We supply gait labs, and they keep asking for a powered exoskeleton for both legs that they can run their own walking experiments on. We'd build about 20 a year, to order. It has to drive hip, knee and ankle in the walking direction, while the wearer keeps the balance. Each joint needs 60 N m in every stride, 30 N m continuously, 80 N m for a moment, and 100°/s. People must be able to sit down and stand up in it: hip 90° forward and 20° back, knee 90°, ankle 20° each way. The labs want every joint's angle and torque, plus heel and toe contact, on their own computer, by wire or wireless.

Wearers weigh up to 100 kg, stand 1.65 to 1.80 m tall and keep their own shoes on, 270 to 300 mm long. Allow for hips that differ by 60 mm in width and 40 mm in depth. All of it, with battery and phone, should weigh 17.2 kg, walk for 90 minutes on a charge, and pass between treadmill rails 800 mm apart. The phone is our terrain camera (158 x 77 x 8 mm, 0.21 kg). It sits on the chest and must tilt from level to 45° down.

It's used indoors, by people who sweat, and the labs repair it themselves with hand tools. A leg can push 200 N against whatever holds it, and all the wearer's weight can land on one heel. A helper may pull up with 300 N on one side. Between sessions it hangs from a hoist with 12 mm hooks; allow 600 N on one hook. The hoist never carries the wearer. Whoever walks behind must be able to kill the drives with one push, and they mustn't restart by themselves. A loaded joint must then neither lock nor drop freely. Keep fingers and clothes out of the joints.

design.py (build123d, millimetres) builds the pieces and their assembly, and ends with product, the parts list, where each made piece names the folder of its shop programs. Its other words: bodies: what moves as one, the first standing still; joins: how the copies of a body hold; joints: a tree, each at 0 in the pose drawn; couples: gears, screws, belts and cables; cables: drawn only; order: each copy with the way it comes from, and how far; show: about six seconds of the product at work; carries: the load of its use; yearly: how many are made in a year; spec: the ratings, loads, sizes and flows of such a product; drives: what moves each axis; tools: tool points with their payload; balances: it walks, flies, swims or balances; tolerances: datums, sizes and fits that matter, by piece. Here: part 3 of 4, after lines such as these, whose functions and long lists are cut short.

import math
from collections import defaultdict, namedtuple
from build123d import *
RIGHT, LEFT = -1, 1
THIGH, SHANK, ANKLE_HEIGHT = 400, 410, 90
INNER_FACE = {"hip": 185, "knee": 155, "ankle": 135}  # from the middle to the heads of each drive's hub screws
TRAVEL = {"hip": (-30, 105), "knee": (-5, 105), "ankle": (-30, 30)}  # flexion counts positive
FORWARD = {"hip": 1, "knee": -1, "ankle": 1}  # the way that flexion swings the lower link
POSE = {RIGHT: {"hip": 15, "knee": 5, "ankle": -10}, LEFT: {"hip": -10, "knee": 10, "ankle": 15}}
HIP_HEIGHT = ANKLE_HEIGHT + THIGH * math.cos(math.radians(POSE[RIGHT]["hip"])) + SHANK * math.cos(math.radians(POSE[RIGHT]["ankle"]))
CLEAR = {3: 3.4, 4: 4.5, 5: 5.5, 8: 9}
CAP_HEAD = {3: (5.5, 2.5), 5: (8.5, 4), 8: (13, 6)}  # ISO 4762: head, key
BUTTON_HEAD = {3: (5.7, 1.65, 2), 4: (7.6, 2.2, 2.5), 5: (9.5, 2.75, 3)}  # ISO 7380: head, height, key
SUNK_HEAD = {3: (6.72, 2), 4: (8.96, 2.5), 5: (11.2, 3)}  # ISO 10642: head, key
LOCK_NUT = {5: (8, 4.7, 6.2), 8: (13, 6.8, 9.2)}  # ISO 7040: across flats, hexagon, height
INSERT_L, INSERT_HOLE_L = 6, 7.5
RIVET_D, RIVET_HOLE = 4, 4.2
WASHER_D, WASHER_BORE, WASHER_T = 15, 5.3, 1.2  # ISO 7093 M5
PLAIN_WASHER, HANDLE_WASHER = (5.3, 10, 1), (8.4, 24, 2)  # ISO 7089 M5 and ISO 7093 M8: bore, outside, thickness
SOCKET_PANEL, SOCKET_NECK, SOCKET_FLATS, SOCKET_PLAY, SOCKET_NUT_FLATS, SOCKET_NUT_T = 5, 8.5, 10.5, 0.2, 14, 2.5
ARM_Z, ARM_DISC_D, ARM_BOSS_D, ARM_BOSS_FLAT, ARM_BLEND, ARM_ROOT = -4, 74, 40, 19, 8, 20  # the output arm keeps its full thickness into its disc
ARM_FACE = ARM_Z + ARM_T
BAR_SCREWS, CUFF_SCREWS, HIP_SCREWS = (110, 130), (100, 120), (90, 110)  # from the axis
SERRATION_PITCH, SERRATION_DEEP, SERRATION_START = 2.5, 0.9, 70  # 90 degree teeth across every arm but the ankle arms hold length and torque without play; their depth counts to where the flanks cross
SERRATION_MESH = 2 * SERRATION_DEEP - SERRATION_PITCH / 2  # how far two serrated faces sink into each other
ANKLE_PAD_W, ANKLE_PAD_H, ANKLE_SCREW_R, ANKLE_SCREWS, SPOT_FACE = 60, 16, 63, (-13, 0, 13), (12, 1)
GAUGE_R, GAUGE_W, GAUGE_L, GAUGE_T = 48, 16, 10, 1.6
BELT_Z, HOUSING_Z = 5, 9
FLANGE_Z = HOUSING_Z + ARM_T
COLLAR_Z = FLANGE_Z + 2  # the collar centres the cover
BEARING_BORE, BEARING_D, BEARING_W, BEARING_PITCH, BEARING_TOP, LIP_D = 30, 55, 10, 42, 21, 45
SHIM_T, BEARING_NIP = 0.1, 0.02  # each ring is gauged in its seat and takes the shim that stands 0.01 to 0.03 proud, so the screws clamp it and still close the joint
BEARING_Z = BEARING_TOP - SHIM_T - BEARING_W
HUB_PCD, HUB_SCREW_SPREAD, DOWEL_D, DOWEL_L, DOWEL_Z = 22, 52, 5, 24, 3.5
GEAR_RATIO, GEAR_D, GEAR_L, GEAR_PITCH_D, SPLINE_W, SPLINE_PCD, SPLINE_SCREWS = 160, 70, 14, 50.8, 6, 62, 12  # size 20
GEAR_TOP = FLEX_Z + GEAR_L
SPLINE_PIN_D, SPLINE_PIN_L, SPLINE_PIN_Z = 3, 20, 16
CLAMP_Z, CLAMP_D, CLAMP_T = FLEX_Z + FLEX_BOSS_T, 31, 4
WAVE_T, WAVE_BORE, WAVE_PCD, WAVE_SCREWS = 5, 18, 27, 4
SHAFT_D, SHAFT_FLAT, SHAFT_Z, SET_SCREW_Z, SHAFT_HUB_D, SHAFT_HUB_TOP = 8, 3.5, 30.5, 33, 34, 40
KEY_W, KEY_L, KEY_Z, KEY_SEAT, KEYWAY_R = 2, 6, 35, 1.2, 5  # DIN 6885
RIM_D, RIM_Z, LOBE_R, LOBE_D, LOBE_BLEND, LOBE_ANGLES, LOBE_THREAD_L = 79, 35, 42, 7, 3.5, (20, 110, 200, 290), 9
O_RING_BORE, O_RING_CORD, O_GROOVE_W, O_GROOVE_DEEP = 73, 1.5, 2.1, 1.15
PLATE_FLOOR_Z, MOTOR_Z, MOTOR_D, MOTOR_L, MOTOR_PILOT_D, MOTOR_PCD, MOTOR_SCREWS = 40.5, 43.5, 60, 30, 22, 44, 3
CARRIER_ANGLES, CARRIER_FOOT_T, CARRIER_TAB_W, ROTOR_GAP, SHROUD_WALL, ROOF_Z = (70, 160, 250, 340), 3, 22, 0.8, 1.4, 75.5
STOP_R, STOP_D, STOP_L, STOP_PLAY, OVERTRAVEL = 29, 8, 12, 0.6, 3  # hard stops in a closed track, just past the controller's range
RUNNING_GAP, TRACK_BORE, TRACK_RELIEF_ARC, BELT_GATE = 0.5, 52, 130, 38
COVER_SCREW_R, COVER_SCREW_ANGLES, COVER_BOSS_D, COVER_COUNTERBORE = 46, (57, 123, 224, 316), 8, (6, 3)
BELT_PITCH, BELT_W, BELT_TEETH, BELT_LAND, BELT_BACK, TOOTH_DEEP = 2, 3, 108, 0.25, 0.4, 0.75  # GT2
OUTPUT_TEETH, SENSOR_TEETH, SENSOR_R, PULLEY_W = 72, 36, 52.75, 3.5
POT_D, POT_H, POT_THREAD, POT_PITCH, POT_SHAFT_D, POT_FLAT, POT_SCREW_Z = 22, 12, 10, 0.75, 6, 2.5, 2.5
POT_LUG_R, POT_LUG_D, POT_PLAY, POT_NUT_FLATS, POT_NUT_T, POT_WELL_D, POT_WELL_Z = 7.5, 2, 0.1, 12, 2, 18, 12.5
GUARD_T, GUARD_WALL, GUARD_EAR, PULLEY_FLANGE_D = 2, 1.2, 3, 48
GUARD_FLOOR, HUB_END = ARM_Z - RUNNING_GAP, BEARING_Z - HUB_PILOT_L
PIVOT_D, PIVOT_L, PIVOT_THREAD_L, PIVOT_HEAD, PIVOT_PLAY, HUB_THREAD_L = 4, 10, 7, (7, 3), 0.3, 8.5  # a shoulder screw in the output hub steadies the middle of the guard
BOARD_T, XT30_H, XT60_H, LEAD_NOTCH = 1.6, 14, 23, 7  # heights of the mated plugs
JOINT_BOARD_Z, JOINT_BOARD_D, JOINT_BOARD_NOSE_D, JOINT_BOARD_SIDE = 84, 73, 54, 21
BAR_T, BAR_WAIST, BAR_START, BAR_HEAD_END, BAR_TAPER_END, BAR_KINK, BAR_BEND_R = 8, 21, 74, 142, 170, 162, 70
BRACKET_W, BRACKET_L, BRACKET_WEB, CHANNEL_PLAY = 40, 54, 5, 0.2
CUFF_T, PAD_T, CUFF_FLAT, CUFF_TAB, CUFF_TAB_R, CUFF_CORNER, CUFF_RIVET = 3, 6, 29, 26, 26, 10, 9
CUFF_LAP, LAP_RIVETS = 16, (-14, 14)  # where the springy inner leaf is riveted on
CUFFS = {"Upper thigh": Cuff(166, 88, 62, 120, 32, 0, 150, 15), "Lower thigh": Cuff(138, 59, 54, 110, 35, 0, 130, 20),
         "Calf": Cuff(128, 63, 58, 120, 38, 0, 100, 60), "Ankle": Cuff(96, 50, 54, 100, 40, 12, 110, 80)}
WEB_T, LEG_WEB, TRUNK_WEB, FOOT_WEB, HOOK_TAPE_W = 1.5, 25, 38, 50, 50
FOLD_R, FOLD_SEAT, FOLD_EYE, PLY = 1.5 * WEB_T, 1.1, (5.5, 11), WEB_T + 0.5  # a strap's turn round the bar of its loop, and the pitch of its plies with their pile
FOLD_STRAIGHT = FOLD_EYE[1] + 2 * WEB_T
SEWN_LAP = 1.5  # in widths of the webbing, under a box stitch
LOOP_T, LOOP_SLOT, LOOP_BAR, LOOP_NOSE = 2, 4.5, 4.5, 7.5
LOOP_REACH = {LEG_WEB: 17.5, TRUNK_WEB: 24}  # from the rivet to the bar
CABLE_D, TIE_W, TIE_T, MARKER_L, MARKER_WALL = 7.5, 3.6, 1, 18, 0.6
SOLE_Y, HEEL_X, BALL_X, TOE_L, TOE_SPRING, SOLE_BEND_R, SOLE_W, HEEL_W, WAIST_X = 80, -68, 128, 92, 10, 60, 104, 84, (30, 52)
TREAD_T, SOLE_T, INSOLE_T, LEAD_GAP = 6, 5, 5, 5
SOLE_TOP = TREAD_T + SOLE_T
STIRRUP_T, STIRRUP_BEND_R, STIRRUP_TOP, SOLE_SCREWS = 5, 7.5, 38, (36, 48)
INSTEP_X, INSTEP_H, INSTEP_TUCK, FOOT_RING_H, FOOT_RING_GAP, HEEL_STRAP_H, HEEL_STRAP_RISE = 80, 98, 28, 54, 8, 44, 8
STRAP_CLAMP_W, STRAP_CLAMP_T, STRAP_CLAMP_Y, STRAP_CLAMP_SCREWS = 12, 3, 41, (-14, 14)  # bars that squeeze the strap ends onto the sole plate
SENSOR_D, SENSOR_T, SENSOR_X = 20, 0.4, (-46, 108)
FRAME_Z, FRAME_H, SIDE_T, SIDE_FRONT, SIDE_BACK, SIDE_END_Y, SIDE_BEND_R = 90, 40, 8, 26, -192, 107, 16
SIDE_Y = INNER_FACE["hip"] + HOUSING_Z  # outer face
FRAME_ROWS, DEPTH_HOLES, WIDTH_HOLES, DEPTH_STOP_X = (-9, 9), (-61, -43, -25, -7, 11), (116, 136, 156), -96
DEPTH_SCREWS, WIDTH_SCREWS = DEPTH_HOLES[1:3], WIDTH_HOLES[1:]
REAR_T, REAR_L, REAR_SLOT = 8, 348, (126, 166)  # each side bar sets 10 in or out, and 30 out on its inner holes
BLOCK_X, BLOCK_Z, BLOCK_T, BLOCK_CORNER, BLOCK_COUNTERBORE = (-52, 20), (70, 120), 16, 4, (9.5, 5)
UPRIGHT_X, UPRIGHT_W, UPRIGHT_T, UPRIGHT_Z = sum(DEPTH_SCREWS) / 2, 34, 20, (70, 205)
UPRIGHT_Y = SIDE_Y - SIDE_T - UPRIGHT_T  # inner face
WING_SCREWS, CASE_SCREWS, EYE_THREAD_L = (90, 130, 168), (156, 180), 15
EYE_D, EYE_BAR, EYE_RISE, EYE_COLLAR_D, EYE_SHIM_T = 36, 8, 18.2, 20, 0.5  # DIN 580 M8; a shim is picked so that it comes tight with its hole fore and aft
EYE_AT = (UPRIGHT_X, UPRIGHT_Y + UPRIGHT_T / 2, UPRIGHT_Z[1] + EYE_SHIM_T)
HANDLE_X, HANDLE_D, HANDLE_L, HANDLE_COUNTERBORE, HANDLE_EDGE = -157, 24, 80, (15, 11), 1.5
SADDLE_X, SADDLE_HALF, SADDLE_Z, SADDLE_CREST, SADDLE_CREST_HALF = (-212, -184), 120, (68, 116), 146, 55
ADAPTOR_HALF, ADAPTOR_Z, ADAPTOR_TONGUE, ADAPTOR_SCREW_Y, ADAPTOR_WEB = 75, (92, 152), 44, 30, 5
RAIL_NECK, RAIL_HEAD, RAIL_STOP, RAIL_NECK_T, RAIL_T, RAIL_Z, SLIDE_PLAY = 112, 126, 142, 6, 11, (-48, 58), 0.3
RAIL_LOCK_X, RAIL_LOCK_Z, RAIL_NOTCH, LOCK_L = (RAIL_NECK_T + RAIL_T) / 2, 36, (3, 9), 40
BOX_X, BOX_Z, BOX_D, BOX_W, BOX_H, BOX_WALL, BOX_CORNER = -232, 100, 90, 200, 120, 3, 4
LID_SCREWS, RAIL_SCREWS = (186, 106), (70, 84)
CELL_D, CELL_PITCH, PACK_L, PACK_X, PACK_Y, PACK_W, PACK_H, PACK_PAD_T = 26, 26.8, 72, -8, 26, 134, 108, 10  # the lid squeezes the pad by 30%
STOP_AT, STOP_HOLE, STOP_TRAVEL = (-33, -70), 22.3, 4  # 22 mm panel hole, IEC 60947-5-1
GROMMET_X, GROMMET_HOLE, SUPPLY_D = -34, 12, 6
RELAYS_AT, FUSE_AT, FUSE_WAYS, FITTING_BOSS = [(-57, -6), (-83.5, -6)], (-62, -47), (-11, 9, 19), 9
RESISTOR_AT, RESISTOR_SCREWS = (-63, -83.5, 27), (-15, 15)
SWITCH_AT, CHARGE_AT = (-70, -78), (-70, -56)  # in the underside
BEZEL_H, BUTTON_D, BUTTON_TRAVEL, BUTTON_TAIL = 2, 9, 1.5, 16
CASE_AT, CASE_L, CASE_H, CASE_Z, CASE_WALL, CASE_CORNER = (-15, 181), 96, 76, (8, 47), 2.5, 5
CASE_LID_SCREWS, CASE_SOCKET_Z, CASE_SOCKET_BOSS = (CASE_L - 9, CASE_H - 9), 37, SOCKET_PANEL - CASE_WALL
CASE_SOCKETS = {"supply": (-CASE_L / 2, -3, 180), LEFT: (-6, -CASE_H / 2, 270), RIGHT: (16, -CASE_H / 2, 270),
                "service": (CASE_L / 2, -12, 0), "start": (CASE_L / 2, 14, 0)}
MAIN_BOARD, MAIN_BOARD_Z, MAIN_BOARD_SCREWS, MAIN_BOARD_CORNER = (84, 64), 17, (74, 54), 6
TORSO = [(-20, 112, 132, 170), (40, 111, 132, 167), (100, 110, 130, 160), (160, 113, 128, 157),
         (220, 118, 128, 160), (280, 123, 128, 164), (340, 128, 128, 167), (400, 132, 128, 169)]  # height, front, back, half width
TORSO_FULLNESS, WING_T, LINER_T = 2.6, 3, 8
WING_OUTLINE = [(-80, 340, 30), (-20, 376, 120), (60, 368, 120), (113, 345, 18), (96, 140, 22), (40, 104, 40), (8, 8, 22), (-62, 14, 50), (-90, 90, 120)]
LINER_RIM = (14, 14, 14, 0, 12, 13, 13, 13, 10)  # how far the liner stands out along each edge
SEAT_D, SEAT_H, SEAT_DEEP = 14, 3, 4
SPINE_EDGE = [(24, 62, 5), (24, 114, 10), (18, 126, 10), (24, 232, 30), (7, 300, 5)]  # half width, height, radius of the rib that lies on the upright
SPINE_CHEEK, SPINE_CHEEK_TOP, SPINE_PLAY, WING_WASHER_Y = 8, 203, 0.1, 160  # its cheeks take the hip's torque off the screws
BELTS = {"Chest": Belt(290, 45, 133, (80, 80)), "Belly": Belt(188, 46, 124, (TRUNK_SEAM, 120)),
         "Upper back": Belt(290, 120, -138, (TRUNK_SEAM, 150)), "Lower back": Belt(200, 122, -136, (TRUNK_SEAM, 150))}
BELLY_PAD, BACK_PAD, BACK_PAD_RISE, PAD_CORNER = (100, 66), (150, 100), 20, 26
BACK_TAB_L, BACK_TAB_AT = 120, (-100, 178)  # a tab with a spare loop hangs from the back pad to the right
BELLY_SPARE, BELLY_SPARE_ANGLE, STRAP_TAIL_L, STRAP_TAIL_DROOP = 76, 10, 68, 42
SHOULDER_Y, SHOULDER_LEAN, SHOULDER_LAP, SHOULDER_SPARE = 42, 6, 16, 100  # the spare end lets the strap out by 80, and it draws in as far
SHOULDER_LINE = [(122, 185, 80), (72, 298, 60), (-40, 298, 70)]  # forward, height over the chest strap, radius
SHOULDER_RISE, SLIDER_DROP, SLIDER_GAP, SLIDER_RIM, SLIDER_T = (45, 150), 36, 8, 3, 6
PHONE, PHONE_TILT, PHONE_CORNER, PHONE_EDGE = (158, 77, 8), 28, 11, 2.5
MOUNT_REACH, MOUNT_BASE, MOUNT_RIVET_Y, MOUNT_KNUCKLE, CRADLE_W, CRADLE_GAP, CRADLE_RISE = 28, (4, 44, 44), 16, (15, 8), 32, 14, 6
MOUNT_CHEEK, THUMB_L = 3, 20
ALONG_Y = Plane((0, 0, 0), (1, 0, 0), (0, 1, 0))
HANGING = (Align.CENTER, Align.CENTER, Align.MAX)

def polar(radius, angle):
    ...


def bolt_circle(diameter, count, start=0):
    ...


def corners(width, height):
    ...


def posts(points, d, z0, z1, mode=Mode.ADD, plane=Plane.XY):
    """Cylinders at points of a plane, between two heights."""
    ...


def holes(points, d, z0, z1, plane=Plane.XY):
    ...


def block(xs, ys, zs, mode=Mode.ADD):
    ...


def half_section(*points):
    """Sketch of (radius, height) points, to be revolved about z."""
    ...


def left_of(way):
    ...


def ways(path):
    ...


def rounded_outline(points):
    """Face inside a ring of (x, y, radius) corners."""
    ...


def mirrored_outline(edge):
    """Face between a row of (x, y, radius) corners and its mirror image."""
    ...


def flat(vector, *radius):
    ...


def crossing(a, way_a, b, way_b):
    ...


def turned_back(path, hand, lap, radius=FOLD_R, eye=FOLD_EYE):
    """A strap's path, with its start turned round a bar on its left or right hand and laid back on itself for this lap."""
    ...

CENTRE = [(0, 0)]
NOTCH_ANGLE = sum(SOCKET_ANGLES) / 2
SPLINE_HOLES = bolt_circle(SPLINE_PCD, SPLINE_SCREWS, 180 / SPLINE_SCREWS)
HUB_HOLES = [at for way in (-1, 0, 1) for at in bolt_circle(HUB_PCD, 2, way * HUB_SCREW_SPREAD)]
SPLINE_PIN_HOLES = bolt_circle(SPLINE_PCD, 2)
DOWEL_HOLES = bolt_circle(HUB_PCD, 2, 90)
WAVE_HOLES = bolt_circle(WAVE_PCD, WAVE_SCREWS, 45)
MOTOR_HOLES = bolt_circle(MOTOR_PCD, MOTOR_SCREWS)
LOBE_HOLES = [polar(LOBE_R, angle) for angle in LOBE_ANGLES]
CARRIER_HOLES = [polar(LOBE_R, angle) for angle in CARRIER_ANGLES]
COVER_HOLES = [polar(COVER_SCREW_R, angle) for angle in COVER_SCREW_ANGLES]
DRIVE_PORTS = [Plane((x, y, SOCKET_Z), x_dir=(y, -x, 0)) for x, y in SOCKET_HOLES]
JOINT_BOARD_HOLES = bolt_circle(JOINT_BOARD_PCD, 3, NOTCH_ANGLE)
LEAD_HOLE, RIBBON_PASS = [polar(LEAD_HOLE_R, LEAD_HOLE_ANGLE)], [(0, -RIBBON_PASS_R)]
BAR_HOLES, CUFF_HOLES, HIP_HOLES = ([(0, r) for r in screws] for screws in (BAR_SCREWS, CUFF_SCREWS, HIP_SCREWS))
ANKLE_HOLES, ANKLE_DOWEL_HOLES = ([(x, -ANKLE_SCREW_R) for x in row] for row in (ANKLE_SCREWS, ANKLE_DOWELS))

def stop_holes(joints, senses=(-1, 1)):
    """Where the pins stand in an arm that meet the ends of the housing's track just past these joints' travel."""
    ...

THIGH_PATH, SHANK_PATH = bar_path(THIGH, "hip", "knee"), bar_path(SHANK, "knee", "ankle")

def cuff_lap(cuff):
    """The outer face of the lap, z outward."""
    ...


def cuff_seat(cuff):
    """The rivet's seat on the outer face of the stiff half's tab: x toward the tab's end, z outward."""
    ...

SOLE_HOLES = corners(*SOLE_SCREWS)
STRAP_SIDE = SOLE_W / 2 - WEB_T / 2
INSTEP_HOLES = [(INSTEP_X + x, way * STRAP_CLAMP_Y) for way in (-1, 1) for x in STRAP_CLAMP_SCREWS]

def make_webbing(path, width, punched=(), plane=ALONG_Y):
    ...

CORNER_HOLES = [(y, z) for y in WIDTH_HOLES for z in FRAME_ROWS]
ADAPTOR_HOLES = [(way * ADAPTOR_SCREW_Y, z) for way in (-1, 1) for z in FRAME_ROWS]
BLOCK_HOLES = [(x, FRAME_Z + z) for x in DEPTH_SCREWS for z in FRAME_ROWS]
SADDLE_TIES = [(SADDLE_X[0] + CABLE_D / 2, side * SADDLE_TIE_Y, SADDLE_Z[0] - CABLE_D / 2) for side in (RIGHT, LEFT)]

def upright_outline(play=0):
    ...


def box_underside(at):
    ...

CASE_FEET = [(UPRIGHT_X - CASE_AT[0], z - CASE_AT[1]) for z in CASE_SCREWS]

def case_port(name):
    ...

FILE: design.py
# ======== Trunk brace
def torso_point(height, angle):
    """A point of the left wing's outer face, angle round from the front, and the level way outward there."""
    below, above = next(rows for rows in zip(TORSO, TORSO[1:]) if rows[1][0] >= height)
    share = (height - below[0]) / (above[0] - below[0])
    front, back, half = (a + (b - a) * share for a, b in zip(below[1:], above[1:]))
    u, v = polar(1, angle)
    size = (abs(u) ** TORSO_FULLNESS + v ** TORSO_FULLNESS) ** (1 / TORSO_FULLNESS)
    depth = front if u > 0 else -back
    outward = Vector(abs(u) ** (TORSO_FULLNESS - 1) / depth, v ** (TORSO_FULLNESS - 1) / half).normalized()
    return Vector(depth * abs(u) / size, half * v / size, height), outward


def torso_flank(depth):
    """The left flank, lofted through level sections at a depth under the wing's outer face."""
    sections = []
    for height, *_ in TORSO:
        ring = [at - outward * depth for at, outward in (torso_point(height, angle) for angle in range(15, 166, 15))]
        middle = Wire.make_polygon([ring[-1], (ring[-1].X, 0, height), (ring[0].X, 0, height), ring[0]], close=False)
        sections.append(Face(Wire([Edge.make_spline(ring, parameters=list(range(len(ring)))), *middle.edges()])))
    with BuildPart(mode=Mode.PRIVATE) as flank:
        loft(sections)
    return flank.part


def torso_patch(depth, outline):
    """The flank's surface inside an outline of the side view."""
    with BuildPart(mode=Mode.PRIVATE) as patch:
        add(torso_flank(depth))
        extrude(Plane.XZ * rounded_outline(outline), amount=SIDE_Y, dir=(0, 1, 0), mode=Mode.INTERSECT)
    return patch.faces().sort_by(Axis.Y)[-1]


def loop_seat(belt, side=LEFT):
    """The seat of a strap loop on a wing: x along the strap, z outward."""
    at, outward = torso_point(belt.height, belt.seat_angle)
    at += outward * SEAT_H
    way = left_of(outward) * -math.copysign(1, belt.reach)
    return Plane((at.X, side * at.Y, at.Z), (way.X, side * way.Y), (outward.X, side * outward.Y))


def liner_outline():
    ring = [Vector(x, z) for x, z, _ in WING_OUTLINE]
    runs = ways(WING_OUTLINE + WING_OUTLINE[:1])
    edges = [(at + left_of(way) * rim, way) for at, way, rim in zip(ring, runs, LINER_RIM)]
    turns_out = [runs[k - 1].cross(runs[k]).Z < 0 for k in range(len(runs))]
    return [flat(crossing(*edges[k - 1], *edges[k]), corner[2] + (8 if turns_out[k] else -8)) for k, corner in enumerate(WING_OUTLINE)]


def wing_spine():
    """The rib down the left wing, with the bed in which the upright lies."""
    face = Plane((UPRIGHT_X, UPRIGHT_Y, 0), (1, 0, 0), (0, -1, 0))
    with BuildPart(mode=Mode.PRIVATE) as spine:
        extrude(face.offset(-SPINE_CHEEK) * mirrored_outline(SPINE_EDGE), amount=SPINE_CHEEK + UPRIGHT_T, dir=face.z_dir)
        extrude(face * upright_outline(SPINE_PLAY), amount=SPINE_CHEEK, dir=-face.z_dir, mode=Mode.SUBTRACT)
        block((SIDE_BACK, SIDE_FRONT), (UPRIGHT_Y, SIDE_Y), (SPINE_CHEEK_TOP, TORSO[-1][0]), Mode.SUBTRACT)
        add(torso_flank(WING_T / 2), mode=Mode.SUBTRACT)
    return spine.part


def make_left_wing():
    with BuildPart() as wing:
        thicken(torso_patch(0, WING_OUTLINE), -WING_T)
        add(wing_spine())
        holes([(EYE_AT[1], EYE_AT[2] + EYE_RISE)], EYE_D + 1, -EYE_BAR / 2 - 1, EYE_BAR / 2 + 1, Plane.YZ.offset(UPRIGHT_X))  # the eye's ring stands in this slot, and so can't unscrew
        screws = [(UPRIGHT_X, -z) for z in WING_SCREWS]
        holes(screws, CLEAR[5], WING_WASHER_Y, UPRIGHT_Y, ALONG_Y)
        holes(screws, WASHER_D + 1, 0, WING_WASHER_Y, ALONG_Y)
        for belt in BELTS.values():
            posts(CENTRE, SEAT_D, -SEAT_H - SEAT_DEEP, 0, plane=loop_seat(belt))
            holes(CENTRE, RIVET_HOLE, -SEAT_H - SEAT_DEEP, 0, loop_seat(belt))
    return wing.part


def make_right_wing():
    with BuildPart() as wing:
        add(make_left_wing())
        mirror(about=Plane.XZ, mode=Mode.REPLACE)
    return wing.part


def make_left_liner():
    with BuildPart() as liner:
        thicken(torso_patch(WING_T, liner_outline()), -LINER_T)
    return liner.part

def make_right_liner():
    with BuildPart() as liner:
        add(make_left_liner())
        mirror(about=Plane.XZ, mode=Mode.REPLACE)
    return liner.part


def trunk_strap_path(name):
    belt = BELTS[name]
    seat = loop_seat(belt)
    start = seat.from_local_coords((LOOP_REACH[TRUNK_WEB], 0, LOOP_T / 2 - FOLD_R))
    half = [flat(start), flat(crossing(start, seat.x_dir, Vector(belt.reach, 0), Vector(0, 1)), 50)]
    path, outside = half + [(x, -y, *radius) for x, y, *radius in half[::-1]], math.copysign(1, belt.reach)
    path = turned_back(turned_back(path, outside, belt.laps[0])[::-1], -outside, belt.laps[1])
    if name == "Belly":  # its spare length stands off to the left
        path[:1] = [flat(Vector(*path[0]) + Vector(polar(BELLY_SPARE, 90 - BELLY_SPARE_ANGLE))), (*path[0], 20)]
    return path


def make_trunk_strap(name):
    rivets = [(way * MOUNT_RIVET_Y, 0) for way in (-1, 1) if name == "Chest"]
    return make_webbing(trunk_strap_path(name), TRUNK_WEB, rivets, Plane.YZ.offset(BELTS[name].reach))


def shoulder_line():
    """From behind the chest strap, where it takes the phone's weight, to the upper back strap."""
    front, back = BELTS["Chest"].reach - WEB_T, BELTS["Upper back"].reach + WEB_T
    return [(front, -SHOULDER_LAP), (front, SHOULDER_RISE[0], 150), *SHOULDER_LINE, (back, SHOULDER_RISE[1], 150), (back, -SHOULDER_LAP)]


def slider_seat():
    """The slider's middle: x up the strap, z forward."""
    line = shoulder_line()
    rising = ways(line)[1]
    return Plane(Vector(*line[2][:2]) - rising * SLIDER_DROP, rising, -left_of(rising)).offset(FOLD_R)


def shoulder_strap_path():
    """Sewn round the slider's upper bar."""
    return turned_back([flat(slider_seat().from_local_coords((SLIDER_GAP / 2, 0, -FOLD_R))), *shoulder_line()[2:]], RIGHT, SEWN_LAP * LEG_WEB)


def shoulder_tab_path():
    """Round the slider's lower bar and down under its lip, which pinches the spare end."""
    return turned_back([flat(slider_seat().from_local_coords((-SLIDER_GAP / 2, 0, -FOLD_R))), *shoulder_line()[1::-1]], LEFT, SHOULDER_SPARE)


def make_shoulder_strap():
    return make_webbing(shoulder_strap_path(), LEG_WEB)


def make_shoulder_tab():
    return make_webbing(shoulder_tab_path(), LEG_WEB)


def make_strap_slider():
    half, lip, top = LEG_WEB / 2 + 0.5, -SLIDER_GAP / 2 - FOLD_STRAIGHT, SLIDER_GAP / 2 + LOOP_BAR
    with BuildPart() as slider:
        for way in (-1, 1):
            block((lip - LOOP_BAR - 1, top + 1), (way * half, way * (half + SLIDER_RIM)), (-SLIDER_T / 2, SLIDER_T / 2))
        fillet(slider.edges().filter_by(Axis.Y), 1)
        for way in (-1, 1):
            block((way * SLIDER_GAP / 2, way * top), (-half, half), (-LOOP_T / 2, LOOP_T / 2))
        block((lip - LOOP_BAR, lip), (-half, half), (PLY + WEB_T / 2 - FOLD_R - 0.2, SLIDER_T / 2))  # the lip bites 0.2 into the webbing
    return slider.part


def make_strap_tail():
    with BuildPart() as tail:
        with BuildSketch():
            RectangleRounded(STRAP_TAIL_L, TRUNK_WEB, 2, align=(Align.MIN, Align.CENTER))
        extrude(amount=WEB_T)
    return tail.part


def back_tab_path():
    """From its loop, over both plies of the lower back strap, down onto the pad."""
    over, seam = 2 * PLY + WEB_T / 2, BACK_TAB_L - LEG_WEB
    return turned_back([(0, over), (seam - 12, over, 6), (seam, WEB_T / 2, 6), (BACK_TAB_L, WEB_T / 2)], LEFT, SEWN_LAP * LEG_WEB)


def make_back_tab():
    return make_webbing(back_tab_path(), LEG_WEB)


def make_trunk_pad(size):
    with BuildPart() as pad:
        with BuildSketch():
            RectangleRounded(*size, PAD_CORNER)
        extrude(amount=PAD_T)
    return pad.part


def make_camera_base():
    """x forward from the strap; the screw draws the fork's thin cheek onto the clip's knuckle, so tilting can't turn the screw."""
    thick, wide, high = MOUNT_BASE
    knuckle_d, knuckle_w = MOUNT_KNUCKLE
    with BuildPart() as base:
        with BuildSketch(Plane.YZ):
            RectangleRounded(wide, high, 6)
        extrude(amount=thick)
        with BuildSketch(Plane.XZ.offset(knuckle_w)):
            Polygon((thick, -14), (MOUNT_REACH, -knuckle_d / 2), (MOUNT_REACH, knuckle_d / 2), (thick, 14), align=None)
            with Locations((MOUNT_REACH, 0)):
                Circle(knuckle_d / 2)
        extrude(amount=-2 * knuckle_w - MOUNT_CHEEK)
        block((thick, 2 * MOUNT_REACH), (0, knuckle_w), (-high, high), Mode.SUBTRACT)
        holes([(MOUNT_REACH, 0)], CLEAR[4], -wide, 0, Plane.XZ)
        holes([(MOUNT_REACH, 0)], 5, 0, knuckle_w, Plane.XZ)
        holes([(way * MOUNT_RIVET_Y, 0) for way in (-1, 1)], RIVET_HOLE, 0, thick, Plane.YZ)
    return base.part


def make_phone_clip():
    """x forward from the pivot; two sprung jaws hold the phone's long edges."""
    knuckle_d, knuckle_w = MOUNT_KNUCKLE
    half, face = PHONE[1] / 2 - 0.02, CRADLE_GAP + 4
    with BuildPart() as cradle:
        block((CRADLE_GAP, face + PHONE[2] + 2.5), (-CRADLE_W / 2, CRADLE_W / 2), (CRADLE_RISE - half - 3, CRADLE_RISE + half + 3))
        fillet(cradle.edges().filter_by(Axis.Y), 2.5)
        block((face, face + PHONE[2] + 0.1), (-CRADLE_W, CRADLE_W), (CRADLE_RISE - half, CRADLE_RISE + half), Mode.SUBTRACT)
        block((face, 2 * face), (-CRADLE_W, CRADLE_W), (CRADLE_RISE - half + 3, CRADLE_RISE + half - 3), Mode.SUBTRACT)
        with BuildSketch(Plane.XZ):
            Polygon((0, -knuckle_d / 2), (CRADLE_GAP, -knuckle_d / 2), (CRADLE_GAP, CRADLE_RISE + 8), (0, knuckle_d / 2), align=None)
            Circle(knuckle_d / 2)
        extrude(amount=-knuckle_w)
        holes(CENTRE, CLEAR[4], -knuckle_w, 0, Plane.XZ)
    return cradle.part


def make_camera_phone():
    length, width, thick = PHONE
    with BuildPart() as phone:
        with BuildSketch():
            RectangleRounded(length, width, PHONE_CORNER)
        extrude(amount=thick)
        fillet(phone.edges().filter_by(Plane.XY), PHONE_EDGE)
        with BuildSketch(Plane.XY.offset(thick)):
            with Locations((length / 2 - 22, width / 2 - 13)):
                SlotOverall(26, 11)
        extrude(amount=1.2)
        holes([(length / 2 - 22 + x, width / 2 - 13) for x in (-7, 7)], 7, thick + 0.8, thick + 2)
    return phone.part


# ======== Standard parts
def key_socket(across, top, deep):
    with BuildSketch(Plane.XY.offset(top)) as key:
        RegularPolygon(across / 2, 6, major_radius=False)
    extrude(key.sketch, amount=-deep, mode=Mode.SUBTRACT)


def shank(d, length):
    return (0, -length), (0.38 * d, -length), (d / 2, 0.12 * d - length)


def make_cap_screw(d, length):
    head, key = CAP_HEAD[d]
    with BuildPart() as screw:
        revolve(half_section(*shank(d, length), (d / 2, 0), (head / 2, 0), (head / 2, 0.9 * d), (head / 2 - 0.1 * d, d), (0, d)), Axis.Z)
        key_socket(key, d, 0.55 * d)
    return screw.part


def make_shoulder_screw():
    head, height = PIVOT_HEAD
    with BuildPart() as screw:
        revolve(half_section(*shank(3, PIVOT_THREAD_L), (1.5, 0), (0, 0)), Axis.Z)
        posts(CENTRE, PIVOT_D, 0, PIVOT_L)
        posts(CENTRE, head, PIVOT_L, PIVOT_L + height)
        key_socket(2, PIVOT_L + height, 2)
    return screw.part


def make_button_screw(d, length):
    head, high, key = BUTTON_HEAD[d]
    with BuildPart() as screw:
        with BuildSketch(Plane.XZ):
            with BuildLine():
                Polyline((0.65 * key, high), (0, high), *shank(d, length), (d / 2, 0), (head / 2, 0), (head / 2, 0.15 * high))
                RadiusArc((head / 2, 0.15 * high), (0.65 * key, high), -0.6 * head)
            make_face()
        revolve(axis=Axis.Z)
        key_socket(key, high, 0.6 * high)
    return screw.part


def make_sunk_screw(d, length):
    head, key = SUNK_HEAD[d]
    with BuildPart() as screw:
        revolve(half_section(*shank(d, length), (d / 2, (d - head) / 2), (head / 2, 0), (0, 0)), Axis.Z)
        key_socket(key, 0, 0.44 * d)
    return screw.part


def make_set_screw(d, length):
    with BuildPart() as screw:
        revolve(half_section(*shank(d, length), (d / 2, 0), (0, 0)), Axis.Z)
        key_socket(d / 2, 0, d / 2)
    return screw.part


def make_tapping_screw():
    with BuildPart() as screw:  # ST2.9 x 9.5
        revolve(half_section((0, -9.5), (0.3, -9.5), (1.45, -7.2), (1.45, 0), (2.75, 0), (2.75, 1.4), (1.8, 2.4), (0, 2.4)), Axis.Z)
        with Locations((0, 0, 2.4)):
            Box(3, 0.7, 1.3, align=HANGING, mode=Mode.SUBTRACT)
            Box(0.7, 3, 1.3, align=HANGING, mode=Mode.SUBTRACT)
    return screw.part


def make_thumb_screw(length):
    with BuildPart() as screw:  # DIN 464 M4
        revolve(half_section(*shank(4, length), (2, 0), (4, 0), (4, 6), (8, 6), (8, 9.5), (0, 9.5)), Axis.Z)
        holes(bolt_circle(16.6, 20), 1.4, 6, 9.5)
    return screw.part


def make_lock_nut(d):
    across, hexagon, high = LOCK_NUT[d]
    with BuildPart() as nut:
        with BuildSketch():
            RegularPolygon(across / 2, 6, major_radius=False)
        extrude(amount=hexagon)
        posts(CENTRE, 0.87 * across, 0, high)
        holes(CENTRE, d, 0, high)
    return nut.part


def make_washer(bore, d, thickness):
    with BuildPart() as washer:
        posts(CENTRE, d, 0, thickness)
        holes(CENTRE, bore, 0, thickness)
    return washer.part


def make_insert(d):
    with BuildPart() as insert:
        posts(CENTRE, d + 1, -INSERT_L, 0)
        holes(CENTRE, d, -INSERT_L, 0)
    return insert.part


def make_pin(d, length):
    with BuildPart() as pin:
        posts(CENTRE, d, 0, length)
        chamfer(pin.edges().filter_by(GeomType.CIRCLE), d / 10)
    return pin.part


def make_rivet(grip):
    head, high = 3.5, 2.4
    with BuildPart() as rivet:
        with BuildSketch(Plane.XZ):
            with BuildLine():
                Polyline((head, 0), (RIVET_D / 2, 0), (RIVET_D / 2, -grip), (head, -grip))
                TangentArc((0, high), (head, 0), tangent=(1, 0))
                TangentArc((0, -grip - high), (head, -grip), tangent=(1, 0))
                Line((0, high), (0, -grip - high))
            make_face()
        revolve(axis=Axis.Z)
    return rivet.part


# ======== Places, joins and order of assembly
PLACES, BODIES = defaultdict(list), defaultdict(list, trunk=[])
JOINS, JOINTS, COUPLES, DRIVES, CABLES = [], [], [], [], []
UP, DOWN, AHEAD, BEHIND = (0, 0, 1), (0, 0, -1), (1, 0, 0), (-1, 0, 0)
FLIP = Rot(0, 180, 0)
SIDE_NAME = {RIGHT: "right", LEFT: "left"}
BOARD_TURN = {RIGHT: 0, LEFT: -90}  # one board serves both covers
LINK_BELOW = {"hip": "thigh", "knee": "shank", "ankle": "foot"}
TRUNK = Pos(0, 0, HIP_HEIGHT)
MOTOR_TORQUE, GEAR_EFFICIENCY = 0.295, 0.75
RATED_TORQUE = math.floor(MOTOR_TORQUE * GEAR_RATIO * GEAR_EFFICIENCY)
STRIDE_TORQUE, PEAK_TORQUE = 60, 95
VOLTS, MOTOR_VOLTS, MOTOR_RPM = 19.2, 24, 4000
JOINT_SPEED = round(6 * MOTOR_RPM * VOLTS / MOTOR_VOLTS / GEAR_RATIO)


def point(frame, at=(0, 0, 0)):
    return [round(v, 4) for v in (frame * Pos(*at)).position]


def direction(frame, way):
    return [round(v, 6) for v in ((frame * Pos(*way)).position - frame.position).normalized()]


def seat(origin, x_dir, z_dir):
    return Plane(origin, x_dir, z_dir).location


def outward(side, y, x=0, z=0):
    """A frame on one flank of a link: z outward, y up."""
    return seat((x, side * y, z), (-side, 0, 0), (0, side, 0))


def spots(points, z, turn=Location(), on=Location()):
    return [on * Pos(x, y, z) * turn for x, y in points]


class Bench:
    """One group of the order of assembly, with the frame in which its pieces are placed."""

    def __init__(self, name, frame, body):
        self.name, self.frame, self.body, self.steps = name, frame, body, []

    def copy(self, piece, place=Location(), body=None):
        PLACES[piece].append(self.frame * place)
        name = f"{piece}-{len(PLACES[piece])}"
        BODIES[body or self.body].append(name)
        return name

    def step(self, names, way=UP, travel=60):
        self.steps.append({"put": names, "from": direction(self.frame, way), "travel": travel} if any("put" in step for step in self.steps) else {"put": names})
        return names

    def put(self, piece, place=Location(), way=UP, body=None, travel=60, **joins):
        name, = self.step([self.copy(piece, place, body)], way, travel)
        JOINS.extend([name, other, how] for how, other in joins.items())
        return name

    def fasten(self, piece, places, body=None, travel=40, **joins):
        """Fasteners that go in side by side, each against its own z."""
        names = self.step([self.copy(piece, place, body) for place in places], direction(places[0], UP), travel)
        JOINS.extend([name, other, how] for name in names for how, other in joins.items())
        return names

    def thread(self, piece, place, *loops, how="threaded"):
        name = self.copy(piece, place)
        self.steps.append({"put": [name], "in_place": how})
        JOINS.extend([name, loop, "tie"] for loop in loops)  # a strap turns round its loop and closes on itself by hook and loop
        return name

    def slide(self, names, *moves):
        """Pieces that come in by several straight moves, given from their place outward."""
        self.steps.append({"put": names, "path": [[length * v for v in direction(self.frame, way)] for way, length in moves]})

    def aside(self, name, place=Location(), body=None):
        return Bench(f"{self.name} {name}", self.frame * place, body or self.body)

    def mount(self, group, way=UP, travel=60):
        self.steps.append({"group": group.name, "steps": group.steps})
        self.step([f"@{group.name}"], way, travel)


def run(body, frame, *points):
    """Points of a cable on one body: (x, y, z), or (x, y, z, direction)."""
    return [[body, point(frame, p[:3]), *[direction(frame, way) for way in p[3:]]] for p in points]


def cable(d, finish, *runs, markers=()):
    """Markers are (index of a point, piece): sleeves that are shrunk on there."""
    through = [stop for stops in runs for stop in stops]
    for before, stop, after in zip([through[0], *through], through, [*through[1:], through[-1]]):
        if len(stop) == 2:
            chords = [chord for chord in (Vector(stop[1]) - Vector(before[1]), Vector(after[1]) - Vector(stop[1])) if chord.length]
            stop.append([round(v, 4) for v in sum((chord / chord.length ** 2 for chord in chords), Vector()).normalized()])
    for index, piece in sorted(((index % len(through), piece) for index, piece in markers), reverse=True):
        body, at, way = through[index]
        sleeve = Bench(piece, Plane(at, z_dir=way).location, body)
        sleeve.steps = MAIN.steps
        sleeve.thread(piece, Location())
        through[index:index + 1] = run(body, sleeve.frame, *[(0, 0, end * MARKER_L / 2, UP) for end in (-1, 1)])
    CABLES.append({"d": d, "finish": finish, "through": through})


def push_button(bench, piece, place, way):
    name = piece.lower()
    pair = bench.step([bench.copy(f"{piece} cap", place, name), bench.copy(f"{piece} body", place)], way)
    JOINTS.append({"name": name, "type": "slide", "on": bench.body, "moves": name, "at": point(bench.frame * place), "axis": direction(bench.frame * place, DOWN),
                   "range": [0, BUTTON_TRAVEL], "holds_by": pair})


def fit_port(bench, name, piece, place):
    """A socket or button slides into its fork with the nut run on loosely; the nut is then tightened."""
    port = bench.aside(f"{name} port", place)
    if piece == "Start button":
        push_button(port, piece, Location(), UP)
    else:
        port.put(piece)
    port.put("Socket nut", Pos(0, 0, -SOCKET_PANEL), DOWN, travel=20)
    bench.mount(port, direction(place, (0, 1, 0)), 30)


def build_drive(side, joint, frame, upper, lower):
    name = f"{SIDE_NAME[side]} {joint}"
    rotor, sensor = f"{name} rotor", f"{name} sensor"
    sense = -side * FORWARD[joint]  # flexion about the drive's own z
    swing, hand = Rot(0, 0, sense * POSE[side][joint]), Rot(0, 0, BOARD_TURN[side])
    drive = Bench(f"{name} drive", frame, upper)
    housing = drive.put("Gear housing")
    drive.step([drive.copy("Output bearing outer ring", Pos(0, 0, BEARING_Z)), drive.copy("Output bearing inner ring", Pos(0, 0, BEARING_Z), lower)])
    drive.put("Outer ring shim", Pos(0, 0, BEARING_TOP - SHIM_T))
    drive.put("Inner ring shim", Pos(0, 0, BEARING_TOP - SHIM_T), body=lower)
    drive.put("Output hub", swing, body=lower)
    ring = drive.aside("retainer")
    ring.fasten("Spline pin", spots(SPLINE_PIN_HOLES, SPLINE_PIN_Z), press=ring.put("Bearing retainer"))
    drive.mount(ring)
    drive.fasten("Lead grommet", spots(LEAD_HOLE, COLLAR_Z), press=housing)
    pot = Pos(0, SENSOR_R, 0)
    teeth_off = round(sense * (POSE[side][joint] - sum(TRAVEL[joint]) / 2) * OUTPUT_TEETH / 360)  # the belt goes on with the wiper at mid-track and the joint at mid-travel
    wiper = pot * Rot(0, 0, teeth_off * 360 / SENSOR_TEETH)
    drive.step([drive.copy("Potentiometer body", pot), drive.copy("Potentiometer shaft", wiper, sensor)])
    drive.put("Potentiometer nut", pot * Pos(0, 0, POT_WELL_Z), DOWN)

    output = drive.aside("output", swing, lower)
    arm = output.put("Ankle arm" if joint == "ankle" else "Output arm")
    output.fasten("Stop pin", spots(stop_holes([joint], [sense]), HOUSING_Z - RUNNING_GAP - STOP_L), press=arm)
    output.fasten("Dowel pin", spots(DOWEL_HOLES, DOWEL_Z), press=arm)
    if joint == "ankle":
        output.fasten("Ankle dowel", spots(ANKLE_DOWEL_HOLES, ARM_Z - STIRRUP_T), press=arm)
    output.fasten("Lead sleeve", spots(RIBBON_PASS, ARM_FACE), press=arm)
    output.put("Strain gauge bridge", Pos(0, -GAUGE_R, ARM_FACE), glue=arm)
    pulley = output.put("Output pulley", glue=arm)
    belt = output.put("Sensor belt", swing.inverse() * Pos(0, 0, BELT_Z + (PULLEY_W - BELT_W) / 2), body=upper)
    drive.mount(output, DOWN)
    flexspline = drive.put("Flexspline", swing, body=lower)
    drive.put("Clamp ring", swing * Pos(0, 0, CLAMP_Z), body=lower)
    drive.fasten("Countersunk screw M4x30", spots(HUB_HOLES, 0, FLIP, swing), lower)
    drive.put("Circular spline")
    drive.fasten("Cap screw M3x20", spots(SPLINE_HOLES, GEAR_TOP))
    sensor_pulley = drive.put("Sensor pulley", wiper, DOWN, sensor)
    drive.fasten("Set screw M3x5", [wiper * seat((0, POT_FLAT + 5, POT_SCREW_Z), AHEAD, (0, 1, 0))], sensor)
    drive.put("Housing O-ring", Pos(0, 0, RIM_Z - O_GROOVE_DEEP / 2))

    motor = drive.aside("motor")
    motor.put("Motor plate")
    by = motor.step([motor.copy("Motor stator", Pos(0, 0, MOTOR_Z)), motor.copy("Motor rotor", Pos(0, 0, MOTOR_Z), rotor)])
    motor.fasten("Countersunk screw M3x8", spots(MOTOR_HOLES, PLATE_FLOOR_Z, FLIP))
    motor.fasten("Shaft key", [seat((KEY_SEAT - SHAFT_D / 2, 0, KEY_Z), UP, BEHIND)], rotor, travel=10)
    motor.put("Shaft hub", way=DOWN, body=rotor)
    motor.fasten("Set screw M3x5", [seat((SHAFT_FLAT + 5, 0, SET_SCREW_Z), UP, AHEAD)], rotor)
    wave_generator = motor.put("Wave generator", way=DOWN, body=rotor)
    motor.fasten("Countersunk screw M3x8", spots(WAVE_HOLES, GEAR_TOP - WAVE_T, FLIP), rotor)
    drive.mount(motor)
    drive.fasten("Cap screw M3x16", spots(LOBE_HOLES, MOTOR_Z))

    carrier = drive.aside("carrier", hand)
    carrier.put("Board carrier")
    for end, piece, plane in zip(("top", "rear"), ("Socket", "Signal socket" if joint == "ankle" else "Socket"), DRIVE_PORTS[::-side]):
        fit_port(carrier, end, piece, plane.location)
    drive.mount(carrier)
    drive.fasten("Button screw M3x8", spots(CARRIER_HOLES, MOTOR_Z + CARRIER_FOOT_T))
    drive.put("Joint board", hand * Pos(0, 0, JOINT_BOARD_Z) * Rot(0, 0, NOTCH_ANGLE) * FLIP)
    drive.fasten("Tapping screw", spots(JOINT_BOARD_HOLES, JOINT_BOARD_Z, on=hand))  # every lead is now plugged in, in the open; none goes to the cover

    hood = drive.aside("cover")
    cover = hood.put(f"{SIDE_NAME[side].title()} drive cover")
    hood.fasten("Insert M3", spots(COVER_HOLES, FLANGE_Z, FLIP), press=cover)
    drive.mount(hood, travel=100)
    drive.put("Belt guard", way=DOWN)
    drive.fasten("Shoulder screw", spots(CENTRE, HUB_END, FLIP, swing), lower)
    drive.fasten("Cap screw M3x16", spots(COVER_HOLES[:2], HOUSING_Z - GUARD_EAR, FLIP))
    drive.fasten("Cap screw M3x10", spots(COVER_HOLES[2:], HOUSING_Z + COVER_COUNTERBORE[1], FLIP))

    hinge = {"type": "hinge", "on": upper, "axis": [0, -FORWARD[joint], 0]}
    JOINTS.extend([{"name": name, **hinge, "moves": lower, "at": point(frame, (0, 0, BEARING_Z + BEARING_W / 2)), "range": [end - POSE[side][joint] for end in TRAVEL[joint]]},
                   {"name": rotor, **hinge, "moves": rotor, "at": point(frame, (0, 0, MOTOR_Z))},
                   {"name": sensor, **hinge, "moves": sensor, "at": point(frame, (0, SENSOR_R, FLANGE_Z))}])
    COUPLES.extend([{"follows": rotor, "drive": name, "ratio": -GEAR_RATIO, "between": [wave_generator, flexspline], "unit": True},
                    {"follows": sensor, "drive": name, "between": [sensor_pulley, pulley], "belt": belt}])
    DRIVES.append({"joint": name, "by": by, "rated": RATED_TORQUE, "peak": PEAK_TORQUE, "speed": JOINT_SPEED, "brake": False})
    return drive


def fit_cuff(bench, name, side, drive, body, on_output):
    """Bracket, cuff, pad and strap on the inner face of one of a drive's arms."""
    cuff = CUFFS[name]
    arm = drive * (Pos(0, 0, ARM_Z) * Rot(0, 0, 180) if on_output else Pos(0, 0, HOUSING_Z))
    forward = side if on_output else -side
    frame = seat((0, cuff.centre, -BRACKET_WEB), (forward, 0, 0), (0, forward, 0))
    fitting = Bench(f"{SIDE_NAME[side]} {name.lower()}", arm, body)
    fitting.steps = bench.steps
    fitting.put("Cuff bracket", way=DOWN, travel=20)
    shell = fitting.aside("cuff", frame)
    made = shell.put(f"{name} cuff")
    inner = shell.aside("leaf")
    inner.put(f"{name} hook tape", way=(0, 1, 0), sew=inner.put(f"{name} leaf"))
    shell.mount(inner, BEHIND)
    shell.fasten("Rivet 4x6", spots([(0, z) for z in LAP_RIVETS], 0, on=cuff_lap(cuff).location))
    drop = Pos(0, 0, side * cuff.strap_drop)
    loop, = shell.fasten("Leg strap loop", [drop * cuff_seat(cuff).location])
    shell.fasten("Rivet 4x5", [drop * cuff_seat(cuff).location * Pos(0, 0, LOOP_T)])
    fitting.mount(shell, DOWN, 12)
    fitting.fasten("Button screw M4x14", spots(CUFF_HOLES, -BRACKET_WEB - CUFF_T, FLIP), travel=25)
    fitting.thread(f"{name} strap", frame * drop, loop)
    fitting.put(f"{name} pad", frame, (0, 1, 0), travel=70, glue=made)  # on self-adhesive hook and loop, so that it peels off over the screws


def build_foot(bench, side, ankle):
    body = f"{SIDE_NAME[side]} foot"
    foot = Bench(body, ankle * Pos(0, side * SOLE_Y, -ANKLE_HEIGHT), body)
    along, across = outward(RIGHT, 0), seat((0, 0, 0), (0, side, 0), (side, 0, 0))
    plate = foot.put("Sole plate", along)
    foot.put("Ankle bracket", across)
    foot.fasten("Button screw M5x10", spots(SOLE_HOLES, TREAD_T, FLIP))
    foot.fasten("Pressure sensor", spots([(x, 0) for x in SENSOR_X], SOLE_TOP), glue=plate)
    insole = foot.put("Insole", along, glue=plate)
    foot.put("Heel pad", Pos(0, 0, SOLE_TOP), glue=plate)
    instep = Pos(INSTEP_X, 0, 0) * across
    buckle = foot.aside("ring", instep)
    ring = buckle.put("Foot ring", seat((STRAP_SIDE + FOLD_R - LOOP_T / 2, FOOT_RING_H, 0), UP, AHEAD))
    tab = buckle.thread("Foot tab", Location())
    foot.mount(buckle)
    strap = foot.thread("Instep strap", instep, ring)
    foot.fasten("Strap clamp", spots([(INSTEP_X, way * STRAP_CLAMP_Y) for way in (-1, 1)], SOLE_TOP + WEB_T), travel=15)
    foot.fasten("Button screw M4x10", spots(INSTEP_HOLES, TREAD_T, FLIP))
    foot.put("Tread", along, DOWN, glue=plate)
    heel = Pos(INSTEP_X, 0, HEEL_STRAP_H) * Rot(0, HEEL_STRAP_RISE, 0) * Rot(90 - 90 * side, 0, 0)
    foot.put("Inner heel strap", heel, BEHIND, sew=strap)
    foot.put("Outer heel strap", heel, BEHIND, sew=tab)
    JOINS.append([foot.thread("Toe strap", along), insole, "sew"])
    bench.steps.append({"group": foot.name, "steps": foot.steps})
    foot.steps = bench.steps
    foot.slide([f"@{foot.name}"], ((0, -side, 0), STIRRUP_T + 1), (DOWN, 110))
    foot.fasten("Countersunk screw M5x12", spots(ANKLE_HOLES, ARM_FACE - SPOT_FACE[1], on=outward(side, INNER_FACE["ankle"] - SOLE_Y, z=ANKLE_HEIGHT)))
    return foot.frame


def build_leg(bench, side):
    """Returns the frames of the three drives and of the sole."""
    upper, link, frames = "trunk", TRUNK, {}
    above = {"knee": ("Thigh bar", THIGH, THIGH_PATH, "Upper thigh", "Lower thigh"), "ankle": ("Shank bar", SHANK, SHANK_PATH, "Calf", "Ankle")}
    for joint, below in LINK_BELOW.items():
        lower = f"{SIDE_NAME[side]} {below}"
        work = Bench(lower, link, upper)
        work.steps = bench.steps
        bar, length, path, top_cuff, low_cuff = above.get(joint, (None, 0, None, None, None))
        place = outward(side, INNER_FACE[joint], z=-length)
        frames[joint] = link * place
        drive = build_drive(side, joint, frames[joint], upper, lower)
        if bar:
            lying = top * seat((0, 0, ARM_FACE), (0, -1, 0), AHEAD)
            made = work.put(bar, lying, (0, side, 0))
            work.fasten("Button screw M5x16", spots([(0, -r) for r in BAR_SCREWS], ARM_FACE + BAR_T - SERRATION_MESH, on=top))
            work.steps.append({"group": drive.name, "steps": drive.steps})
            work.slide([f"@{drive.name}"], ((0, -side, 0), 2 * SERRATION_DEEP), (DOWN, 90))
            work.fasten("Button screw M5x16", spots(BAR_HOLES, FLANGE_Z + BAR_T - SERRATION_MESH, on=place))
            fit_cuff(bench, top_cuff, side, link * top, upper, True)
            fit_cuff(bench, low_cuff, side, link * place, upper, False)
            work.thread("Cable tie", lying * seat((length / 2, (path[1][1] + path[2][1]) / 2, side * (BAR_WAIST + CABLE_D) / 2), (0, 0, -side), ways(path)[1]), made, how="tied")
        else:
            work.mount(drive, (0, side, 0))
            flank = outward(side, SIDE_Y)
            work.put(f"{SIDE_NAME[side].title()} hip block", flank, (0, side, 0))
            work.fasten("Cap screw M5x10", spots(HIP_HOLES, BLOCK_T - BLOCK_COUNTERBORE[1], on=flank))
            work.put("Upright", outward(side, UPRIGHT_Y, UPRIGHT_X), (0, -side, 0))
            heads = spots([(-side * x, z) for x, z in BLOCK_HOLES], BLOCK_T, on=flank)
            work.fasten("Washer M5", heads)
            # Class 12.9 at 9 N m: their friction is three times the hip's rated torque
            work.fasten("Cap screw M5x35", [place * Pos(0, 0, PLAIN_WASHER[2]) for place in heads])
            eye = Pos(EYE_AT[0], side * EYE_AT[1], EYE_AT[2])
            work.put("Eye shim", eye * Pos(0, 0, -EYE_SHIM_T))
            work.fasten("Hoist eye", [eye * Rot(0, 0, 90)])
        top = outward(side, INNER_FACE[joint])
        upper, link = lower, link * Pos(0, 0, -length) * Rot(0, -FORWARD[joint] * POSE[side][joint], 0)
        frames[below] = link
    frames["sole"] = build_foot(bench, side, link)
    return frames

def build_hip_frame(bench):
    rear = seat((SIDE_BACK, 0, FRAME_Z), (0, -1, 0), BEHIND)
    bench.put("Rear bar", rear)
    for side in (RIGHT, LEFT):
        bench.put("Side bar", Pos(0, 0, FRAME_Z) * Rot(90 - 90 * side, 0, 0), AHEAD)
        corner = [(-side * y, z) for y, z in CORNER_HOLES if y in WIDTH_SCREWS]
        bench.fasten("Button screw M5x25", spots(corner, REAR_T, on=rear))
        bench.fasten("Lock nut M5", spots(corner, -SIDE_T, FLIP, rear))
        grip = outward(side, SIDE_Y, HANDLE_X, FRAME_Z)
        bench.fasten("Handle", [grip])
        bench.fasten("Cap screw M8x90", [grip * Pos(0, 0, HANDLE_L - HANDLE_COUNTERBORE[1])], travel=110)
        bench.fasten("Handle washer", [grip * Pos(0, 0, -SIDE_T) * FLIP])
        bench.fasten("Lock nut M8", [grip * Pos(0, 0, -SIDE_T - HANDLE_WASHER[2]) * FLIP])
        bench.fasten("Button screw M5x6", [outward(side, SIDE_Y, DEPTH_STOP_X, FRAME_Z)])
    saddle = bench.put("Back saddle")
    for at in SADDLE_TIES:
        bench.thread("Saddle tie", seat(at, UP, (0, 1, 0)), saddle, how="tied")
    adaptor = bench.put("Battery adaptor", way=BEHIND)
    bench.fasten("Button screw M5x25", spots(ADAPTOR_HOLES, SIDE_BACK - SADDLE_X[0] + ADAPTOR_WEB, on=rear))
    bench.fasten("Insert M4", [BATTERY_LOCK], press=adaptor)


def build_battery(bench):
    battery = bench.aside("battery", Pos(BOX_X, 0, BOX_Z))
    rear = seat((0, 0, 0), (0, -1, 0), BEHIND)
    box = battery.put("Battery box")
    battery.fasten("Insert M3", spots(corners(*LID_SCREWS), BOX_D - BOX_WALL, on=rear), press=box)
    battery.put("Battery rail", Plane.YZ.location, AHEAD)
    battery.fasten("Button screw M4x12", spots(corners(*RAIL_SCREWS), BOX_WALL, on=rear), travel=100)
    for piece, (y, z) in (*[("Power relay", at) for at in RELAYS_AT], ("Fuse holder", FUSE_AT)):
        boss = rear * Pos(-y, z, BOX_WALL + FITTING_BOSS)
        battery.put(piece, boss, BEHIND, travel=100)
        battery.fasten("Tapping screw", [boss * Pos(0, 0, 2)], travel=100)
    battery.fasten("Grommet", [outward(RIGHT, BOX_W / 2, GROMMET_X)], snap=box)
    battery.thread("Anchor tie", outward(RIGHT, BOX_W / 2 - BOX_WALL - 2, GROMMET_X), how="tied")
    button = Pos(*STOP_AT, BOX_H / 2)
    battery.step([battery.copy("Stop button body", button), battery.copy("Stop button head", button, "stop button")])
    for piece, drop in (("Stop button nut", 14), ("Stop button contacts", 2)):
        battery.slide([battery.copy(piece, button)], (DOWN, drop), ((0, LEFT, 0), 8), (BEHIND, BOX_D))
    resistor = Pos(*RESISTOR_AT) * rear
    battery.put("Power resistor", resistor, BEHIND)
    battery.fasten("Tapping screw", spots([(0, y) for y in RESISTOR_SCREWS], 2, on=resistor))
    push_button(battery, "Power switch", box_underside(SWITCH_AT).location, DOWN)
    battery.put("Charge socket", box_underside(CHARGE_AT).location, DOWN)
    for at in (SWITCH_AT, CHARGE_AT):
        battery.slide([battery.copy("Socket nut", box_underside(at).offset(-BOX_WALL).location)], (UP, BUTTON_TAIL), (BEHIND, BOX_D))
    battery.put("Cell pack", rear * Pos(-PACK_Y, 0, -PACK_X) * Rot(0, 0, 180), BEHIND, travel=100)
    lid = battery.aside("lid", rear * Pos(0, 0, BOX_D - BOX_WALL))
    lid.put("Pack pad", Pos(-PACK_Y, 0, -PACK_PAD_T), DOWN, glue=lid.put("Battery lid"))
    battery.mount(lid, BEHIND)
    battery.fasten("Button screw M3x8", spots(corners(*LID_SCREWS), BOX_D, on=rear))
    bench.mount(battery, travel=130)
    bench.fasten("Battery lock screw", [BATTERY_LOCK * Pos(0, 0, RAIL_HEAD / 2 - RAIL_NOTCH[0] + LOCK_L - ADAPTOR_HALF)])
    JOINTS.append({"name": "stop button", "type": "slide", "on": "trunk", "moves": "stop button", "at": point(battery.frame * button), "axis": list(DOWN), "range": [0, STOP_TRAVEL],
                   "holds_by": ["Stop button head-1", "Stop button body-1"]})


def build_controller(bench):
    controller = bench.aside("controller", CONTROLLER)
    case = controller.put("Controller case")
    controller.fasten("Insert M3", spots(corners(*CASE_LID_SCREWS), CASE_Z[1]), press=case)
    bench.mount(controller, (0, RIGHT, 0))
    controller = Bench("controller", controller.frame, "trunk")
    controller.steps = bench.steps
    controller.fasten("Button screw M4x20", spots(CASE_FEET, CASE_Z[0] + CASE_WALL), travel=60)
    controller.put("Main board", Pos(0, 0, MAIN_BOARD_Z))
    controller.fasten("Tapping screw", spots(corners(*MAIN_BOARD_SCREWS), MAIN_BOARD_Z + BOARD_T))
    for port, piece in zip(CASE_SOCKETS, ("Supply socket", "Socket", "Socket", "Signal socket", "Start button")):
        fit_port(controller, SIDE_NAME.get(port, port), piece, case_port(port).location)
    controller.put("Controller lid", Pos(0, 0, CASE_Z[1]))
    controller.fasten("Button screw M3x8", spots(corners(*CASE_LID_SCREWS), CASE_Z[1] + CASE_WALL))


def build_brace(bench):
    loops = defaultdict(list)
    for side in (RIGHT, LEFT):
        hand = SIDE_NAME[side].title()
        group = bench.aside(f"{SIDE_NAME[side]} wing")
        wing = group.put(f"{hand} wing")
        for name, belt in BELTS.items():
            place = loop_seat(belt, side).location
            loops[name] += group.fasten("Trunk strap loop", [place])
            group.fasten("Rivet 4x9", [place * Pos(0, 0, LOOP_T)])
        bench.mount(group, (0, -side, 0), 40)
        seats = [outward(side, WING_WASHER_Y, UPRIGHT_X, z) * FLIP for z in WING_SCREWS]
        bench.fasten("Wide washer", seats)
        bench.fasten("Button screw M5x16", [place * Pos(0, 0, WASHER_T) for place in seats])
        bench.put(f"{hand} liner", way=(0, -side, 0), glue=wing)  # on self-adhesive hook and loop, so that it peels off over the screws
    straps = {name: bench.thread(f"{name} strap", Pos(0, 0, belt.height), *loops[name]) for name, belt in BELTS.items()}
    belly, chest, back = BELTS["Belly"], BELTS["Chest"], BELTS["Lower back"]
    bench.put("Belly pad", seat((belly.reach - WEB_T / 2, 0, belly.height), (0, 1, 0), BEHIND), BEHIND, travel=30, glue=straps["Belly"])
    pad = bench.put("Back pad", seat((back.reach + WEB_T / 2, 0, back.height + BACK_PAD_RISE), (0, 1, 0), AHEAD), AHEAD, travel=30, glue=straps["Lower back"])
    hanging = bench.aside("back tab", Pos(back.reach + WEB_T / 2, *BACK_TAB_AT) * Rot(STRAP_TAIL_DROOP, 0, 0) * Rot(0, 0, 90))
    spare = hanging.put("Leg strap loop", seat((-LOOP_REACH[LEG_WEB], 2 * PLY + (WEB_T - LOOP_T) / 2 + FOLD_R, 0), AHEAD, (0, 1, 0)))
    JOINS.append([hanging.thread("Back tab", Location(), spare), pad, "glue"])
    bench.mount(hanging, BEHIND, 30)
    path = trunk_strap_path("Belly")
    way = -ways(path)[0]
    tail = seat(Vector(*path[0], belly.height) - way * 16 - left_of(way) * WEB_T / 2, way, -left_of(way))
    bench.fasten("Strap tail", [tail * Rot(0, 0, -STRAP_TAIL_DROOP)], sew=straps["Belly"])
    for side in (RIGHT, LEFT):
        brace = bench.aside(f"{SIDE_NAME[side]} shoulder", Pos(0, side * SHOULDER_Y, chest.height) * Rot(90 - side * SHOULDER_LEAN, 0, 0))
        slider = brace.put("Strap slider", slider_seat().location)
        strap, tab = brace.thread("Shoulder strap", Location(), slider), brace.thread("Shoulder tab", Location())
        bench.mount(brace)
        JOINS.extend([[slider, tab, "clamp"], [tab, straps["Chest"], "sew"], [strap, straps["Upper back"], "sew"]])

    mount = Pos(chest.reach + WEB_T / 2, 0, chest.height)
    base = bench.put("Camera base", mount, AHEAD)
    bench.fasten("Rivet 4x5.5", spots([(way * MOUNT_RIVET_Y, 0) for way in (-1, 1)], MOUNT_BASE[0], on=mount * Plane.YZ.location))
    pivot = mount * Pos(MOUNT_REACH, 0, 0) * Rot(0, PHONE_TILT, 0)
    bench.fasten("Insert M4", [pivot * outward(RIGHT, MOUNT_KNUCKLE[1])], press=base)
    cradle = bench.put("Phone clip", pivot, AHEAD, "camera", travel=40)
    bench.fasten("Thumb screw", [pivot * outward(LEFT, MOUNT_KNUCKLE[1] + MOUNT_CHEEK)])
    bench.put("Camera phone", pivot * Pos(CRADLE_GAP + 4, 0, CRADLE_RISE) * Plane.YZ.location, (0, LEFT, 0), "camera", travel=110, clamp=cradle)
    edge = Vector(MOUNT_BASE[0] - MOUNT_REACH, MOUNT_BASE[2] / 2)  # of the base, where the clip's back meets it
    tilt = round(math.degrees(math.atan2(edge.Y, edge.X) - math.acos(CRADLE_GAP / edge.length)))
    top = Vector(CRADLE_GAP + 4 + PHONE_EDGE, CRADLE_RISE + PHONE[1] / 2 - PHONE_EDGE)  # of the phone, which meets the shoulder straps
    raised = math.ceil(math.degrees(math.acos((PHONE_EDGE - MOUNT_REACH - WEB_T + PLY) / top.length) - math.atan2(top.Y, top.X)))
    JOINTS.append({"name": "camera tilt", "type": "hinge", "on": "trunk", "moves": "camera", "at": point(bench.frame * pivot), "axis": [0, 1, 0],
                   "range": [-raised - PHONE_TILT, tilt - PHONE_TILT], "holds_by": [base, cradle]})


BATTERY_LOCK = outward(LEFT, ADAPTOR_HALF, BOX_X + RAIL_LOCK_X, BOX_Z + RAIL_LOCK_Z)
CONTROLLER = outward(RIGHT, UPRIGHT_Y + UPRIGHT_T, *CASE_AT)
MAIN = Bench("trunk", TRUNK, "trunk")
build_hip_frame(MAIN)
LEGS = {side: build_leg(MAIN, side) for side in (RIGHT, LEFT)}
build_brace(MAIN)
build_controller(MAIN)
build_battery(MAIN)


# ======== Wiring
SHEATH, RED_LEAD, BLUE_LEAD, GREY_LEAD = "black rubber", "red plastic", "#1d2c66 plastic", "grey plastic"
POWER_LEAD_D, SIGNAL_LEAD_D, FOOT_CABLE_D, FILM_T = 3, 1.5, 3, 0.3
HEAVY_CORE_D, THIN_CORE_D = 2.5, 1
MARKER = {RIGHT: "Blue marker", LEFT: "Red marker"}  # they tell the two legs' cables apart
FEED_SLACK = [(-206, 156, 48), (-196, 186, -12), (-160, 222, -32), (-114, 248, 6)]  # enough for the widest and deepest setting of the hip frame
HIP_FEED = {RIGHT: [(-24, -228, 72), (-72, -248, 60), (-56, -265, 38)],
            LEFT: [(-74, -222, 108), (-122, -218, 70), (-178, -208, 60), (-206, -160, 62), *[(*at, (0, LEFT, 0)) for at in SADDLE_TIES], *FEED_SLACK, (-56, 265, 38)]}
HIP_LOOP = [(-41, 308, -10), (-48, 300, -54), (-76, 268, -80), (-98, 240, -68), (-74, 220, -54)]
THIGH_RUN = [(-30, 205, -108), (-20, 194, -156), (-14.5, 184, -200), (-16, 178, -235), (-26, 182, -275), (-24, 202, -298), (-10, 226, -302)]
KNEE_LOOP = [(-42, 278, 10), (-56, 262, 52), (-68, 215, 36), (-64, 190, -20)]
SHANK_RUN = [(-30, 173, -108), (-20, 164, -156), (-14.5, 159, -205), (-16, 157, -245), (-26, 162, -285), (-24, 182, -308), (-10, 206, -312)]
ANKLE_LOOP = [(-62, 205, -42), (-58, 188, -24), (-58, 172, -6), (-61, 153, -18), (-60, 147, -50)]
OUT, IN, RISING = (1, 0, 0), (-1, 0, 0), (0, 0, 1)
